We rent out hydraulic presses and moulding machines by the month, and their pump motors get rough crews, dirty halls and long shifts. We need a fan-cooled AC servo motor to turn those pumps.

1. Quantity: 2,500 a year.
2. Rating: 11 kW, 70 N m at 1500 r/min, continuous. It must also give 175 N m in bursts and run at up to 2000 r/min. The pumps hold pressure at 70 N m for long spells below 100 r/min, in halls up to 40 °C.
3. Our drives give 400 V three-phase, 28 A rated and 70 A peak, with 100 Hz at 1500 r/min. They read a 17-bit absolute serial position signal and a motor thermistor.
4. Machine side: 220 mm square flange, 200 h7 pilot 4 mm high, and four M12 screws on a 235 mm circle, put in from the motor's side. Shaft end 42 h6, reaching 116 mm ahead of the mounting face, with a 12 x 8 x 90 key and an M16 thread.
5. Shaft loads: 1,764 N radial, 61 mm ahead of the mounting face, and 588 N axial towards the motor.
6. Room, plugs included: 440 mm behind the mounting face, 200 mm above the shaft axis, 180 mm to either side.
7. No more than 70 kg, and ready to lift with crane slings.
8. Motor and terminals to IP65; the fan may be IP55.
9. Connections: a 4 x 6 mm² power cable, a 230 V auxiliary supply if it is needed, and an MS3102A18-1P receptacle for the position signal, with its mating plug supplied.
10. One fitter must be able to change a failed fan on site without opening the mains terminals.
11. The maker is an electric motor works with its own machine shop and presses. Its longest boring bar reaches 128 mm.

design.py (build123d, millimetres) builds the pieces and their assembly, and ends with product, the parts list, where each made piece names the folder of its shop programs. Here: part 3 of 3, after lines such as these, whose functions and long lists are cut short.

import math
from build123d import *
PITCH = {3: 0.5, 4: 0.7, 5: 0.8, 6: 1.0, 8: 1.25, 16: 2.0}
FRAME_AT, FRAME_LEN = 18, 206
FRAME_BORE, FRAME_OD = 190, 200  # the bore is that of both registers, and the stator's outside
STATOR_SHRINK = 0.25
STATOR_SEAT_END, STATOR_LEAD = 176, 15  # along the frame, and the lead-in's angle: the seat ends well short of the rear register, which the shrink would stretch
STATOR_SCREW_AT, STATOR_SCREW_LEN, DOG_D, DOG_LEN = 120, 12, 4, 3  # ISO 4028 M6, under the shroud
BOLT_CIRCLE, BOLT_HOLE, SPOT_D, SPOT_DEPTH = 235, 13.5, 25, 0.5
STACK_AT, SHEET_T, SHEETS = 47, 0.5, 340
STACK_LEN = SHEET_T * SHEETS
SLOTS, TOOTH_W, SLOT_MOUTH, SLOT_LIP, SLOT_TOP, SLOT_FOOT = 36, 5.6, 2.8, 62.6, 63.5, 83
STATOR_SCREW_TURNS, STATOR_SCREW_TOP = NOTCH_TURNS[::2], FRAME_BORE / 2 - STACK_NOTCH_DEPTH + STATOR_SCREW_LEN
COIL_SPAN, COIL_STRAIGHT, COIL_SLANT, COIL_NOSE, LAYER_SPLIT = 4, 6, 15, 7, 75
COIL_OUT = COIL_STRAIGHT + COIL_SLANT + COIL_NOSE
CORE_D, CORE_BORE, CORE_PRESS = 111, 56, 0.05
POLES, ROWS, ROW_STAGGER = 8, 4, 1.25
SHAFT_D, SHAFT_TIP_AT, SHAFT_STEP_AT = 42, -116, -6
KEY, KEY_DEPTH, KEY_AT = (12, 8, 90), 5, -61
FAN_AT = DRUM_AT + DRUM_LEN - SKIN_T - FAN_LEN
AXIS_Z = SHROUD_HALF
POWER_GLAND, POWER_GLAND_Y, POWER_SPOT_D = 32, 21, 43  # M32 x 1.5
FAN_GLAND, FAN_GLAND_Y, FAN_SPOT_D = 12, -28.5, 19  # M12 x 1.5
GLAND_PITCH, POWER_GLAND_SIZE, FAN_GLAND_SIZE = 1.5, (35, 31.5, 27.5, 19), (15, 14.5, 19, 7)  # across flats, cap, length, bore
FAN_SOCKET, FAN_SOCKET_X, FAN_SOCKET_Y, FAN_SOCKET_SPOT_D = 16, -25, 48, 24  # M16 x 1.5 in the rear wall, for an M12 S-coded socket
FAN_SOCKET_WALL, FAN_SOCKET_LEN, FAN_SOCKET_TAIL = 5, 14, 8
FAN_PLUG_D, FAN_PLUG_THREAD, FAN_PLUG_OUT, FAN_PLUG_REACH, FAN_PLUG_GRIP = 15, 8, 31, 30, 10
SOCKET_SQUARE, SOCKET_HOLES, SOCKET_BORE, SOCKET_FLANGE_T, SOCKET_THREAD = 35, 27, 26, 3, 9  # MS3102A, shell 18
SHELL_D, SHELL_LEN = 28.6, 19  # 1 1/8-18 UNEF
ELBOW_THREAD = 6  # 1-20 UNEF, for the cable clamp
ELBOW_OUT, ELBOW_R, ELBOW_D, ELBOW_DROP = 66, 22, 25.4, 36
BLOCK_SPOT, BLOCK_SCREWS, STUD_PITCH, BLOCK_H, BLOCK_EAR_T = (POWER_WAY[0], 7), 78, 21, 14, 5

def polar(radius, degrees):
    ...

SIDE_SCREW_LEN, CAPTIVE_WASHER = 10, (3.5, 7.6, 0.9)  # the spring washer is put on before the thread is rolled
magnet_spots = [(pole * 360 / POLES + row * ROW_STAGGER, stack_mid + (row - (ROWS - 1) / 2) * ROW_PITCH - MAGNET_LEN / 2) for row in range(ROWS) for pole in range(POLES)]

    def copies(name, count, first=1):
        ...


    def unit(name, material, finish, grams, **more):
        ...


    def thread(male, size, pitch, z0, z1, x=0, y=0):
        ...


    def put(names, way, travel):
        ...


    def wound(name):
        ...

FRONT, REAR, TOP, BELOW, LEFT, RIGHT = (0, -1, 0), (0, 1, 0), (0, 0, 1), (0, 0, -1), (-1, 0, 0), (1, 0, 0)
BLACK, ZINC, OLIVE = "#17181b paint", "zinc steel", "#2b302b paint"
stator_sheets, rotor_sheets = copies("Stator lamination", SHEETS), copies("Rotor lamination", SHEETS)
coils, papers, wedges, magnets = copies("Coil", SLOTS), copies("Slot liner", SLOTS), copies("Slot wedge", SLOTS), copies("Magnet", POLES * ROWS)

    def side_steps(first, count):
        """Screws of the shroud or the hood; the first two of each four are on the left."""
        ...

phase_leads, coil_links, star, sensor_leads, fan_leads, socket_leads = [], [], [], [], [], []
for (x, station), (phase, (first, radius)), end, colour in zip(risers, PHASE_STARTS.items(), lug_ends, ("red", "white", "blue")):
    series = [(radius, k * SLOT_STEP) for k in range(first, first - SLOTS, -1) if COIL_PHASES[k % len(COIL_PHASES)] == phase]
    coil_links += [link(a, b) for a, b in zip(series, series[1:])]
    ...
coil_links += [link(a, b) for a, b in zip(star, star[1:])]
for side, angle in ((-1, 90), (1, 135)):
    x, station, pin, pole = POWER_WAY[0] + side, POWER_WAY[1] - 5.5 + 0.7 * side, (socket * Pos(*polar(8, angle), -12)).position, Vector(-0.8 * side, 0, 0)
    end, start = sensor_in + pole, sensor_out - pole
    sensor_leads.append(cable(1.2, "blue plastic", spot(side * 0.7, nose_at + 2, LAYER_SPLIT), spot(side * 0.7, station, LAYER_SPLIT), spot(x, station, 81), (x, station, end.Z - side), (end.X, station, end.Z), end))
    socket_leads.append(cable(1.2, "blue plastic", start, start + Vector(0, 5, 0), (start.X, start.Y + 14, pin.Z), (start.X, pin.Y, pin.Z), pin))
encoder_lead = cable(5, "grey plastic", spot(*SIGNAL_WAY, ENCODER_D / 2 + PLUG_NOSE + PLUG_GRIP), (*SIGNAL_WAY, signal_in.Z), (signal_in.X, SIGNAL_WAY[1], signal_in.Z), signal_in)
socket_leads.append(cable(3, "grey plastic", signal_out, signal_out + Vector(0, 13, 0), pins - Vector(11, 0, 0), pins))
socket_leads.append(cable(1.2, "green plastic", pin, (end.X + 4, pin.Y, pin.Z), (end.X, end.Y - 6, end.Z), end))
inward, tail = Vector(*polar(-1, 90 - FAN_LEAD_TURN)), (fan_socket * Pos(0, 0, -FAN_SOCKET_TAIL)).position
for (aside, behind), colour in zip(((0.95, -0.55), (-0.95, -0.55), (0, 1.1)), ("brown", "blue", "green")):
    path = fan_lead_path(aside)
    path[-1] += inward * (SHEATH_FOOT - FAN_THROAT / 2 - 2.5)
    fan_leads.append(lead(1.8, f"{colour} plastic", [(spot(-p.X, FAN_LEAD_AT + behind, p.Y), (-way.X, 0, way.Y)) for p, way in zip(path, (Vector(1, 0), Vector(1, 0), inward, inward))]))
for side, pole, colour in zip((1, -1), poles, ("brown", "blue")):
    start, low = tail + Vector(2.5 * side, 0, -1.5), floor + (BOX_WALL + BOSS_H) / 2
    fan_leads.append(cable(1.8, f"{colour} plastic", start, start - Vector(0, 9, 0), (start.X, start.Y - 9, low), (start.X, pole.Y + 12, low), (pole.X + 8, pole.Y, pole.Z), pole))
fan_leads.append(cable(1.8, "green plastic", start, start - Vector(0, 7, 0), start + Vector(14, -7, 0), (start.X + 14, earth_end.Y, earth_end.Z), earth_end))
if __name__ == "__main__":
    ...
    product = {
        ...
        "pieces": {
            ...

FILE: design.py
            "Eyebolt": unit("forged eyebolt M8, eye 20", "steel", ZINC, 65, threads=[thread(True, 8, PITCH[8], 0, -13)]),
            "Terminal block": unit("terminal block, 3 studs M6, 690 V 63 A", "bakelite", "#5a3a26 plastic", 70, threads=[thread(True, 6, PITCH[6], BLOCK_H, BLOCK_H + 17, k * STUD_PITCH) for k in (-1, 0, 1)]),
            "Terminal strip": unit("terminal strip, 2 poles, 300 V 10 A", "PA6 V0", "grey plastic", 8),
            "Ring lug": unit("crimp ring lug DIN 46234 6-6", "copper", "tin", 3),
            "Earth lug": unit("crimp ring lug DIN 46234 6-1", "copper", "tin", 1.3),
            "Earth lock washer": unit("serrated lock washer DIN 6798 A M6", "spring steel", ZINC, 0.4),
            "Power lead bush": unit("flanged insulating bush 18 x 16 x 22", "PA6", "black plastic", 1.3),
            "Signal lead bush": unit("flanged insulating bush 12 x 10 x 22", "PA6", "black plastic", 1),
            "Power gland": unit("cable gland M32 x 1.5, IP68", "brass", "nickel", 110, threads=[thread(True, POWER_GLAND, GLAND_PITCH, 0, -7)]),
            "Fan gland": unit("cable gland M12 x 1.5, IP68", "brass", "nickel", 15, threads=[thread(True, FAN_GLAND, GLAND_PITCH, 0, -7)]),
            "Fan socket": unit("panel socket M12 S-coded, 2 poles and earth, 630 V 12 A, IP67, M16 x 1.5, with leads", "brass", "nickel", 18, threads=[
                thread(True, FAN_SOCKET, GLAND_PITCH, 0, -FAN_SOCKET_TAIL), thread(False, 12, 1, FAN_SOCKET_LEN, FAN_SOCKET_LEN - FAN_PLUG_THREAD)]),
            "Fan plug": unit("angled plug M12 S-coded, 2 poles and earth, 630 V 12 A, IP67", "PA6", "black plastic", 16, threads=[thread(True, 12, 1, FAN_SOCKET_LEN, FAN_SOCKET_LEN - FAN_PLUG_THREAD)]),
            "Receptacle": unit("receptacle MS3102A18-1P, 10 pins", "aluminium", OLIVE, 32, threads=[thread(True, SHELL_D, 25.4 / 18, 7, SOCKET_FLANGE_T + SHELL_LEN)]),
            "Receptacle screw": unit("socket cap screw ISO 4762 M3 x 10, with a sealing patch", "steel", "blackened steel", 0.9, threads=[thread(True, 3, PITCH[3], 0, -10)]),
            "Stator set screw": unit("set screw ISO 4028 M6 x 12, dog point, with a locking and sealing patch for 170 C", "steel", "blackened steel", 1.7, threads=[thread(True, 6, PITCH[6], 0, DOG_LEN - STATOR_SCREW_LEN)]),
            "Shroud screw": unit("pan head screw ISO 7045 M4 x 10, with a captive spring washer", "steel", "blackened steel", 2, threads=[thread(True, 4, PITCH[4], 0, CAPTIVE_WASHER[2] - SIDE_SCREW_LEN)]),
            "Receptacle gasket": unit("flange gasket MS52000, shell 18", "rubber NBR", "black rubber", 1),
            "Elbow plug": unit("elbow plug MS3108B18-1S, 10 sockets", "aluminium", OLIVE, 85, threads=[
                thread(False, SHELL_D, 25.4 / 18, 9, SOCKET_FLANGE_T + SHELL_LEN),
                {"male": True, "d": ELBOW_D, "pitch": 25.4 / 20, "from": [0, ELBOW_THREAD - ELBOW_DROP, ELBOW_OUT], "to": [0, -ELBOW_DROP, ELBOW_OUT]}]),
            "Cable clamp": unit("cable clamp MS3057-10A", "aluminium", OLIVE, 32, threads=[thread(False, ELBOW_D, 25.4 / 20, -ELBOW_THREAD, 0)]),
            "Cable sleeve": unit("cable bushing MS3420-10", "rubber CR", "black rubber", 10),
            # screws without a lock washer are set with a medium thread locker, which is not listed
            "Dowel": {"bought": "ISO2338 5x12"},
            "Shield screw": {"bought": "ISO4762 M8x25", "finish": "blackened steel"},
            "Retainer screw": {"bought": "ISO4762 M5x40", "finish": "blackened steel"},
            "Encoder centre screw": {"bought": "ISO4762 M4x20"},
            "Wing screw": {"bought": "ISO4762 M3x6"},
            "Cover screw": {"bought": "ISO4762 M4x12"},
            "Clinch nut": {"bought": "CLINCH M4"},
            "Drum screw": {"bought": "ISO7045 M4x6", "finish": "blackened steel"},
            "Fan screw": {"bought": "ISO7045 M4x10", "finish": "blackened steel"},
            "Box screw": {"bought": "ISO4762 M5x16"},
            "Block screw": {"bought": "ISO7045 M5x12"},
            "Strip screw": {"bought": "ISO7045 M3x8"},
            "Socket screw": {"bought": "ISO7045 M3x8"},
            "Screen screw": {"bought": "ISO7045 M3x6"},
            "Terminal washer": {"bought": "ISO7089 M6", "finish": "brass"},
            "Terminal nut": {"bought": "ISO4032 M6", "finish": "brass"},
            "Earth screw": {"bought": "ISO4762 M6x10", "finish": ZINC},
            "Lid screw": {"bought": "ISO7045 M5x16", "finish": "blackened steel"},
        },
        "bodies": {
            "stator": ["Frame-1"],
            "rotor": ["Shaft-1", "Shaft key-1", "Core key-1", *copies("Balance ring", 2), *rotor_sheets, *magnets, "Rotor band-1", "Front bearing inner ring-1", "Rear bearing inner ring-1",
                      "Circlip-1", "Core shim-1", "Core circlip-1", "Encoder hub-1", "Encoder lock washer-1", "Encoder centre screw-1"],
            "impeller": ["Fan impeller-1"],
        },
        "joints": [
            {"name": "shaft", "type": "hinge", "on": "stator", "moves": "rotor", "at": [0, 0, AXIS_Z], "axis": [0, 1, 0]},
            {"name": "fan", "type": "hinge", "on": "stator", "moves": "impeller", "at": [0, FAN_AT, AXIS_Z], "axis": [0, 1, 0]},
        ],
        "drives": [
            {"joint": "shaft", "by": ["Stator lamination-1", "Magnet-1"], "rated": 70, "peak": 175, "speed": 2000 * 6, "brake": False},
            {"joint": "fan", "by": ["Fan frame-1", "Fan impeller-1"], "rated": 0.04, "peak": 0.06, "speed": 2800 * 6, "brake": False},
        ],
        "joins": [
            # both stacks are bonded by the sheets' baking varnish; the stator is shrunk in, the core pressed on
            *[[a, b, "glue"] for stack in (stator_sheets, rotor_sheets) for a, b in zip(stack, stack[1:])],
            *[[sheet, "Frame-1", "press"] for k, sheet in enumerate(stator_sheets) if STACK_AT + k * SHEET_T < FRAME_AT + STATOR_SEAT_END],
            *[[name, "Shaft-1", "press"] for name in (*rotor_sheets, *copies("Balance ring", 2), "Shaft key-1", "Core key-1", "Front bearing inner ring-1", "Rear bearing inner ring-1")],
            *[[name, stator_sheets[SHEETS // 2], "glue"] for name in papers],
            *[[name, liner, "glue"] for name, liner in zip(wedges, papers)],
            *[[name, "Coil-1", "glue"] for name in copies("Phase paper", 2)],
            *[[name, papers[(k + COIL_SPAN // 2) % SLOTS], "glue"] for k, name in enumerate(coils)],
            *[[name, "Coil-1", "tie"] for name in copies("End turn binding", 2)],
            ["Thermistor-1", coils[SLOTS // 4], "glue"],
            *[[name, rotor_sheets[int((k // POLES + 0.5) * SHEETS / ROWS)], "glue"] for k, name in enumerate(magnets)],
            *[["Rotor band-1", name, "glue"] for name in copies("Balance ring", 2)],
            *[[name, "Shaft-1", "snap"] for name in ("Circlip-1", "Core circlip-1")],
            ["Bearing liner-1", "Rear shield-1", "press"],
            ["Oil seal-1", "Flange-1", "press"],
            *[[name, "Frame-1", "press"] for name in copies("Dowel", 2)],
            *[[name, "Hood-1", "press"] for name in copies("Clinch nut", 4)],
            # the small plugs have friction latches
            ["Encoder plug-1", "Encoder-1", "press"], ["Encoder plug-2", "Signal socket-1", "press"], ["Thermistor plug-1", "Thermistor socket-1", "press"],
            ["Drum grommet-1", "Fan drum-1", "snap"],
            ["Fan lead sheath-1", "Fan plug-1", "press"],  # the plug's cap nut squeezes a rubber insert round it
            ["Lid gasket-1", "Lid-1", "glue"],  # the foam is self-adhesive
            *[[name, "Terminal box-1", "glue"] for name in ("Power lead bush-1", "Signal lead bush-1")],
            ["Cable sleeve-1", "Cable clamp-1", "clamp"],
            ["Rating label-1", "Upper shroud-1", "glue"],
        ],
        # Supplies, all from the drive's cabinet, whose stop circuit opens the main contactor:
        #   400 V three-phase, 28 A rated, 70 A peak, limited by the drive: power gland, studs U, V, W, three leads of 6 mm2, twelve coils in series in each phase, the star point; earth on the earth screw
        #   230 V, 0.15 A, behind a 2 A breaker: fan gland, the strip's two poles, the fan's socket and plug, a sheathed cable of 3 x 0.5 mm2, the fan; its third core earths the fan
        #   5 V, 0.1 A, with the serial pair and the 3.6 V battery pair: elbow plug, receptacle, signal socket, a screened lead with a keyed plug at each end, the encoder; the screen's pin goes to the screen lug
        #   the drive's thermistor input, 2.5 V: two spare pins of the receptacle, a socket and plug of two poles, two leads, the PTC. There is no brake.
        # The box earths the motor through the bare face of its neck and four screws, the lid through its four bare feet and screw seats,
        # and the receptacle's shell and the elbow through four screws on serrated washers.
        "cables": [*phase_leads, *sensor_leads, *fan_leads, encoder_lead, *socket_leads, *coil_links],
        "order": [
            {"group": "wound stator", "steps": [
                {"put": stator_sheets[:1]},
                *[put(sheet, REAR, 10) for sheet in stator_sheets[1:]],
                put(papers, REAR, STACK_LEN + 20),  # their edges are folded once the coils are in
                *[wound(name) for name in (*coils, *copies("Phase paper", 2))],
                put(wedges, REAR, STACK_LEN + COIL_OUT + 10),
                *[wound(name) for name in copies("End turn binding", 2)],
                put("Thermistor-1", REAR, 10)]},
            {"put": ["Frame-1"]},
            put("@wound stator", REAR, FRAME_LEN + 10),  # into the heated frame, with the leads at the top, on a mandrel that lines its notches up with the set screws' holes; the encoder's zero is set afterwards
            *[put(name, (-x, 0, y), 20) for name, (x, y) in zip(copies("Stator set screw", 2), (polar(1, a) for a in STATOR_SCREW_TURNS))],  # once the frame is cold, with 2 N m
            put("Dowel-1", FRONT, 15),
            put("Dowel-2", REAR, 15),
            {"group": "flange with its ring", "steps": [{"put": ["Flange-1"]}, put("Spigot O-ring-1", REAR, 25)]},
            {"group": "rotor core", "steps": [{"put": rotor_sheets[:1]}, *[put(sheet, REAR, 10) for sheet in rotor_sheets[1:]]]},
            {"group": "rotor with its flange", "steps": [
                {"put": ["Shaft-1"]},
                put("Balance ring-1", REAR, 240),
                put("Core key-1", BELOW, 15),
                put("@rotor core", REAR, 240),
                *[put(name, (-x, 0, y), 10) for name, (x, y) in zip(magnets, (polar(1, a) for a, _ in magnet_spots))],
                put("Balance ring-2", REAR, 70),
                put("Core shim-1", REAR, 70),
                put("Core circlip-1", REAR, 70),
                wound("Rotor band-1"),
                put("Bearing retainer-1", FRONT, 170),
                put(["Front bearing outer ring-1", "Front bearing inner ring-1"], FRONT, 160),
                put("Circlip-1", FRONT, 140),
                put(["Rear bearing outer ring-1", "Rear bearing inner ring-1"], REAR, 50),
                put("@flange with its ring", FRONT, 160),
                put(copies("Retainer screw washer", 4), FRONT, 15),
                put(copies("Retainer screw", 4), FRONT, 50)]},
            put("@rotor with its flange", FRONT, 290),
            put(copies("Shield lock washer", 4), FRONT, 15),
            put(copies("Shield screw", 4), FRONT, 40),
            put("Oil seal-1", FRONT, 130),  # over a sleeve that covers the keyway
            {"group": "rear shield with its liner", "steps": [{"put": ["Rear shield-1"]}, put("Bearing liner-1", FRONT, 50), put("Wave spring-1", FRONT, 50), put("Spigot O-ring-2", FRONT, 15)]},
            put("@rear shield with its liner", REAR, 70),
            put(copies("Shield lock washer", 4, 5), REAR, 60),
            put(copies("Shield screw", 4, 5), REAR, 80),
            put(["Encoder-1", "Encoder hub-1"], REAR, 40),
            put("Encoder lock washer-1", REAR, 20),
            put(["Encoder centre screw-1", *copies("Wing screw", 2)], REAR, 40),
            {"group": "hood with its nuts", "steps": [{"put": ["Hood-1"]}, put(copies("Clinch nut", 4), FRONT, 80)]},
            put("@hood with its nuts", REAR, 90),
            *side_steps(9, 4),
            {"group": "box with its terminals", "steps": [
                {"put": ["Terminal box-1"]},
                put("Neck gasket-1", BELOW, 10),
                put(["Power lead bush-1", "Signal lead bush-1"], TOP, 90),
                put("Fan socket-1", REAR, 15),
                put("Receptacle gasket-1", RIGHT, 10),
                put("Receptacle-1", RIGHT, 20),
                put(copies("Receptacle washer", 4), RIGHT, 30),
                put(copies("Receptacle screw", 4), RIGHT, 30),
                put(["Terminal block-1", "Terminal strip-1", "Signal socket-1", "Thermistor socket-1", "Screen lug-1", "Earth lug-1"], TOP, 60),
                put(["Screen washer-1", "Earth lock washer-1"], TOP, 60),
                put([*copies("Block screw", 2), *copies("Strip screw", 2), *copies("Socket screw", 2), "Screen screw-1", "Earth screw-1"], TOP, 60)]},
            put("@box with its terminals", TOP, 35),
            put(copies("Box screw", 4), TOP, 90),
            put("Encoder plug-1", TOP, 160),  # the finished lead goes down through the bush
            *[{"put": [name], "path": [[0, -6, 0], [0, 0, 50]]} for name in ("Encoder plug-2", "Thermistor plug-1")],
            {"group": "cover with its ring", "steps": [{"put": ["Encoder cover-1"]}, put("Cover O-ring-1", FRONT, 10)]},
            put("@cover with its ring", REAR, 70),
            put(copies("Cover screw", 4), REAR, 30),
            {"group": "fan in its drum", "steps": [
                {"put": ["Fan drum-1"]},
                put(["Fan frame-1", "Fan impeller-1"], FRONT, 100),
                put("Fan guard-1", REAR, 10),
                put(copies("Fan screw", 4), REAR, 20),
                put("Drum grommet-1", (inward.X, 0, -inward.Y), 10),
                {"put": ["Fan lead sheath-1"], "in_place": "threaded"},
                put("Fan plug-1", RIGHT, 20)]},
            put("@fan in its drum", REAR, 50),  # the plug's knurled nut is then run home
            put(copies("Drum screw", 4), REAR, 20),
            put(copies("Ring lug", 3), TOP, 60),
            *[put(copies(name, 3, first), TOP, 60) for name, first in (("Terminal washer", 1), ("Terminal nut", 1), ("Terminal washer", 4), ("Terminal lock washer", 1), ("Terminal nut", 4))],
            put(["Power gland-1", "Fan gland-1"], LEFT, 15),
            {"group": "lid with its gasket", "steps": [{"put": ["Lid-1"]}, put("Lid gasket-1", BELOW, 10)]},
            put("@lid with its gasket", TOP, 10),
            put(copies("Lid screw", 4), TOP, 25),
            put("Upper shroud-1", TOP, 120),
            put("Lower shroud-1", BELOW, 120),
            *side_steps(1, 8),
            put(copies("Eyebolt", 2), TOP, 20),
            put("Rating label-1", TOP, 5),
            put("Shaft key-1", BELOW, 15),
            {"group": "feedback plug", "steps": [{"put": ["Elbow plug-1"]}, put("Cable clamp-1", BELOW, 20), put("Cable sleeve-1", BELOW, 30)]},
            put("@feedback plug", RIGHT, 20),
        ],
        "show": [
            {"move": {"shaft": 180, "fan": 720}, "seconds": 1.2},
            {"move": {"shaft": 90, "fan": 1440}, "seconds": 1.2},
            {"move": {"shaft": 1170, "fan": 2880}, "seconds": 2.4, "steady": True},
            {"move": {"shaft": 1080, "fan": 3600}, "seconds": 1.2},
        ],
        "tolerances": {  # the stator's shrink fit, and the core's press fit
            "Frame": {"features": [{"at": [(FRAME_BORE - STATOR_SHRINK) / 2, 0, FRAME_LEN / 2], "size": "JS7"}]},
            "Stator lamination": {"features": [{"at": [FRAME_BORE / 2, 0, SHEET_T / 2], "size": [-0.06, 0.07]}]},
            "Rotor lamination": {"features": [{"at": [CORE_BORE / 2, 0, SHEET_T / 2], "size": [-0.05, 0.03]}]},
        },
        "stands": False,
        "mounted": ["Flange-1"],
        "spec": {
            "grams": 61000,  # an estimate from the masses of its groups
            "volts": 400, "watts": 11000,  # at the shaft
            "ip": 65,  # of the motor and its box; the fan is IP55
            "mates": [["Flange-1", f"PCD {BOLT_CIRCLE}"], ["Shaft-1", "M16"]],
            "loads": [{"joint": "shaft", "newton_metres": 175}, {"on": "Shaft-1", "newtons": 1764, "way": [0, 0, -1], "at": [0, KEY_AT, AXIS_Z]},
                      {"on": "Shaft-1", "newtons": 588, "way": [0, 1, 0], "at": [0, SHAFT_TIP_AT, AXIS_Z]}],
        },
    }
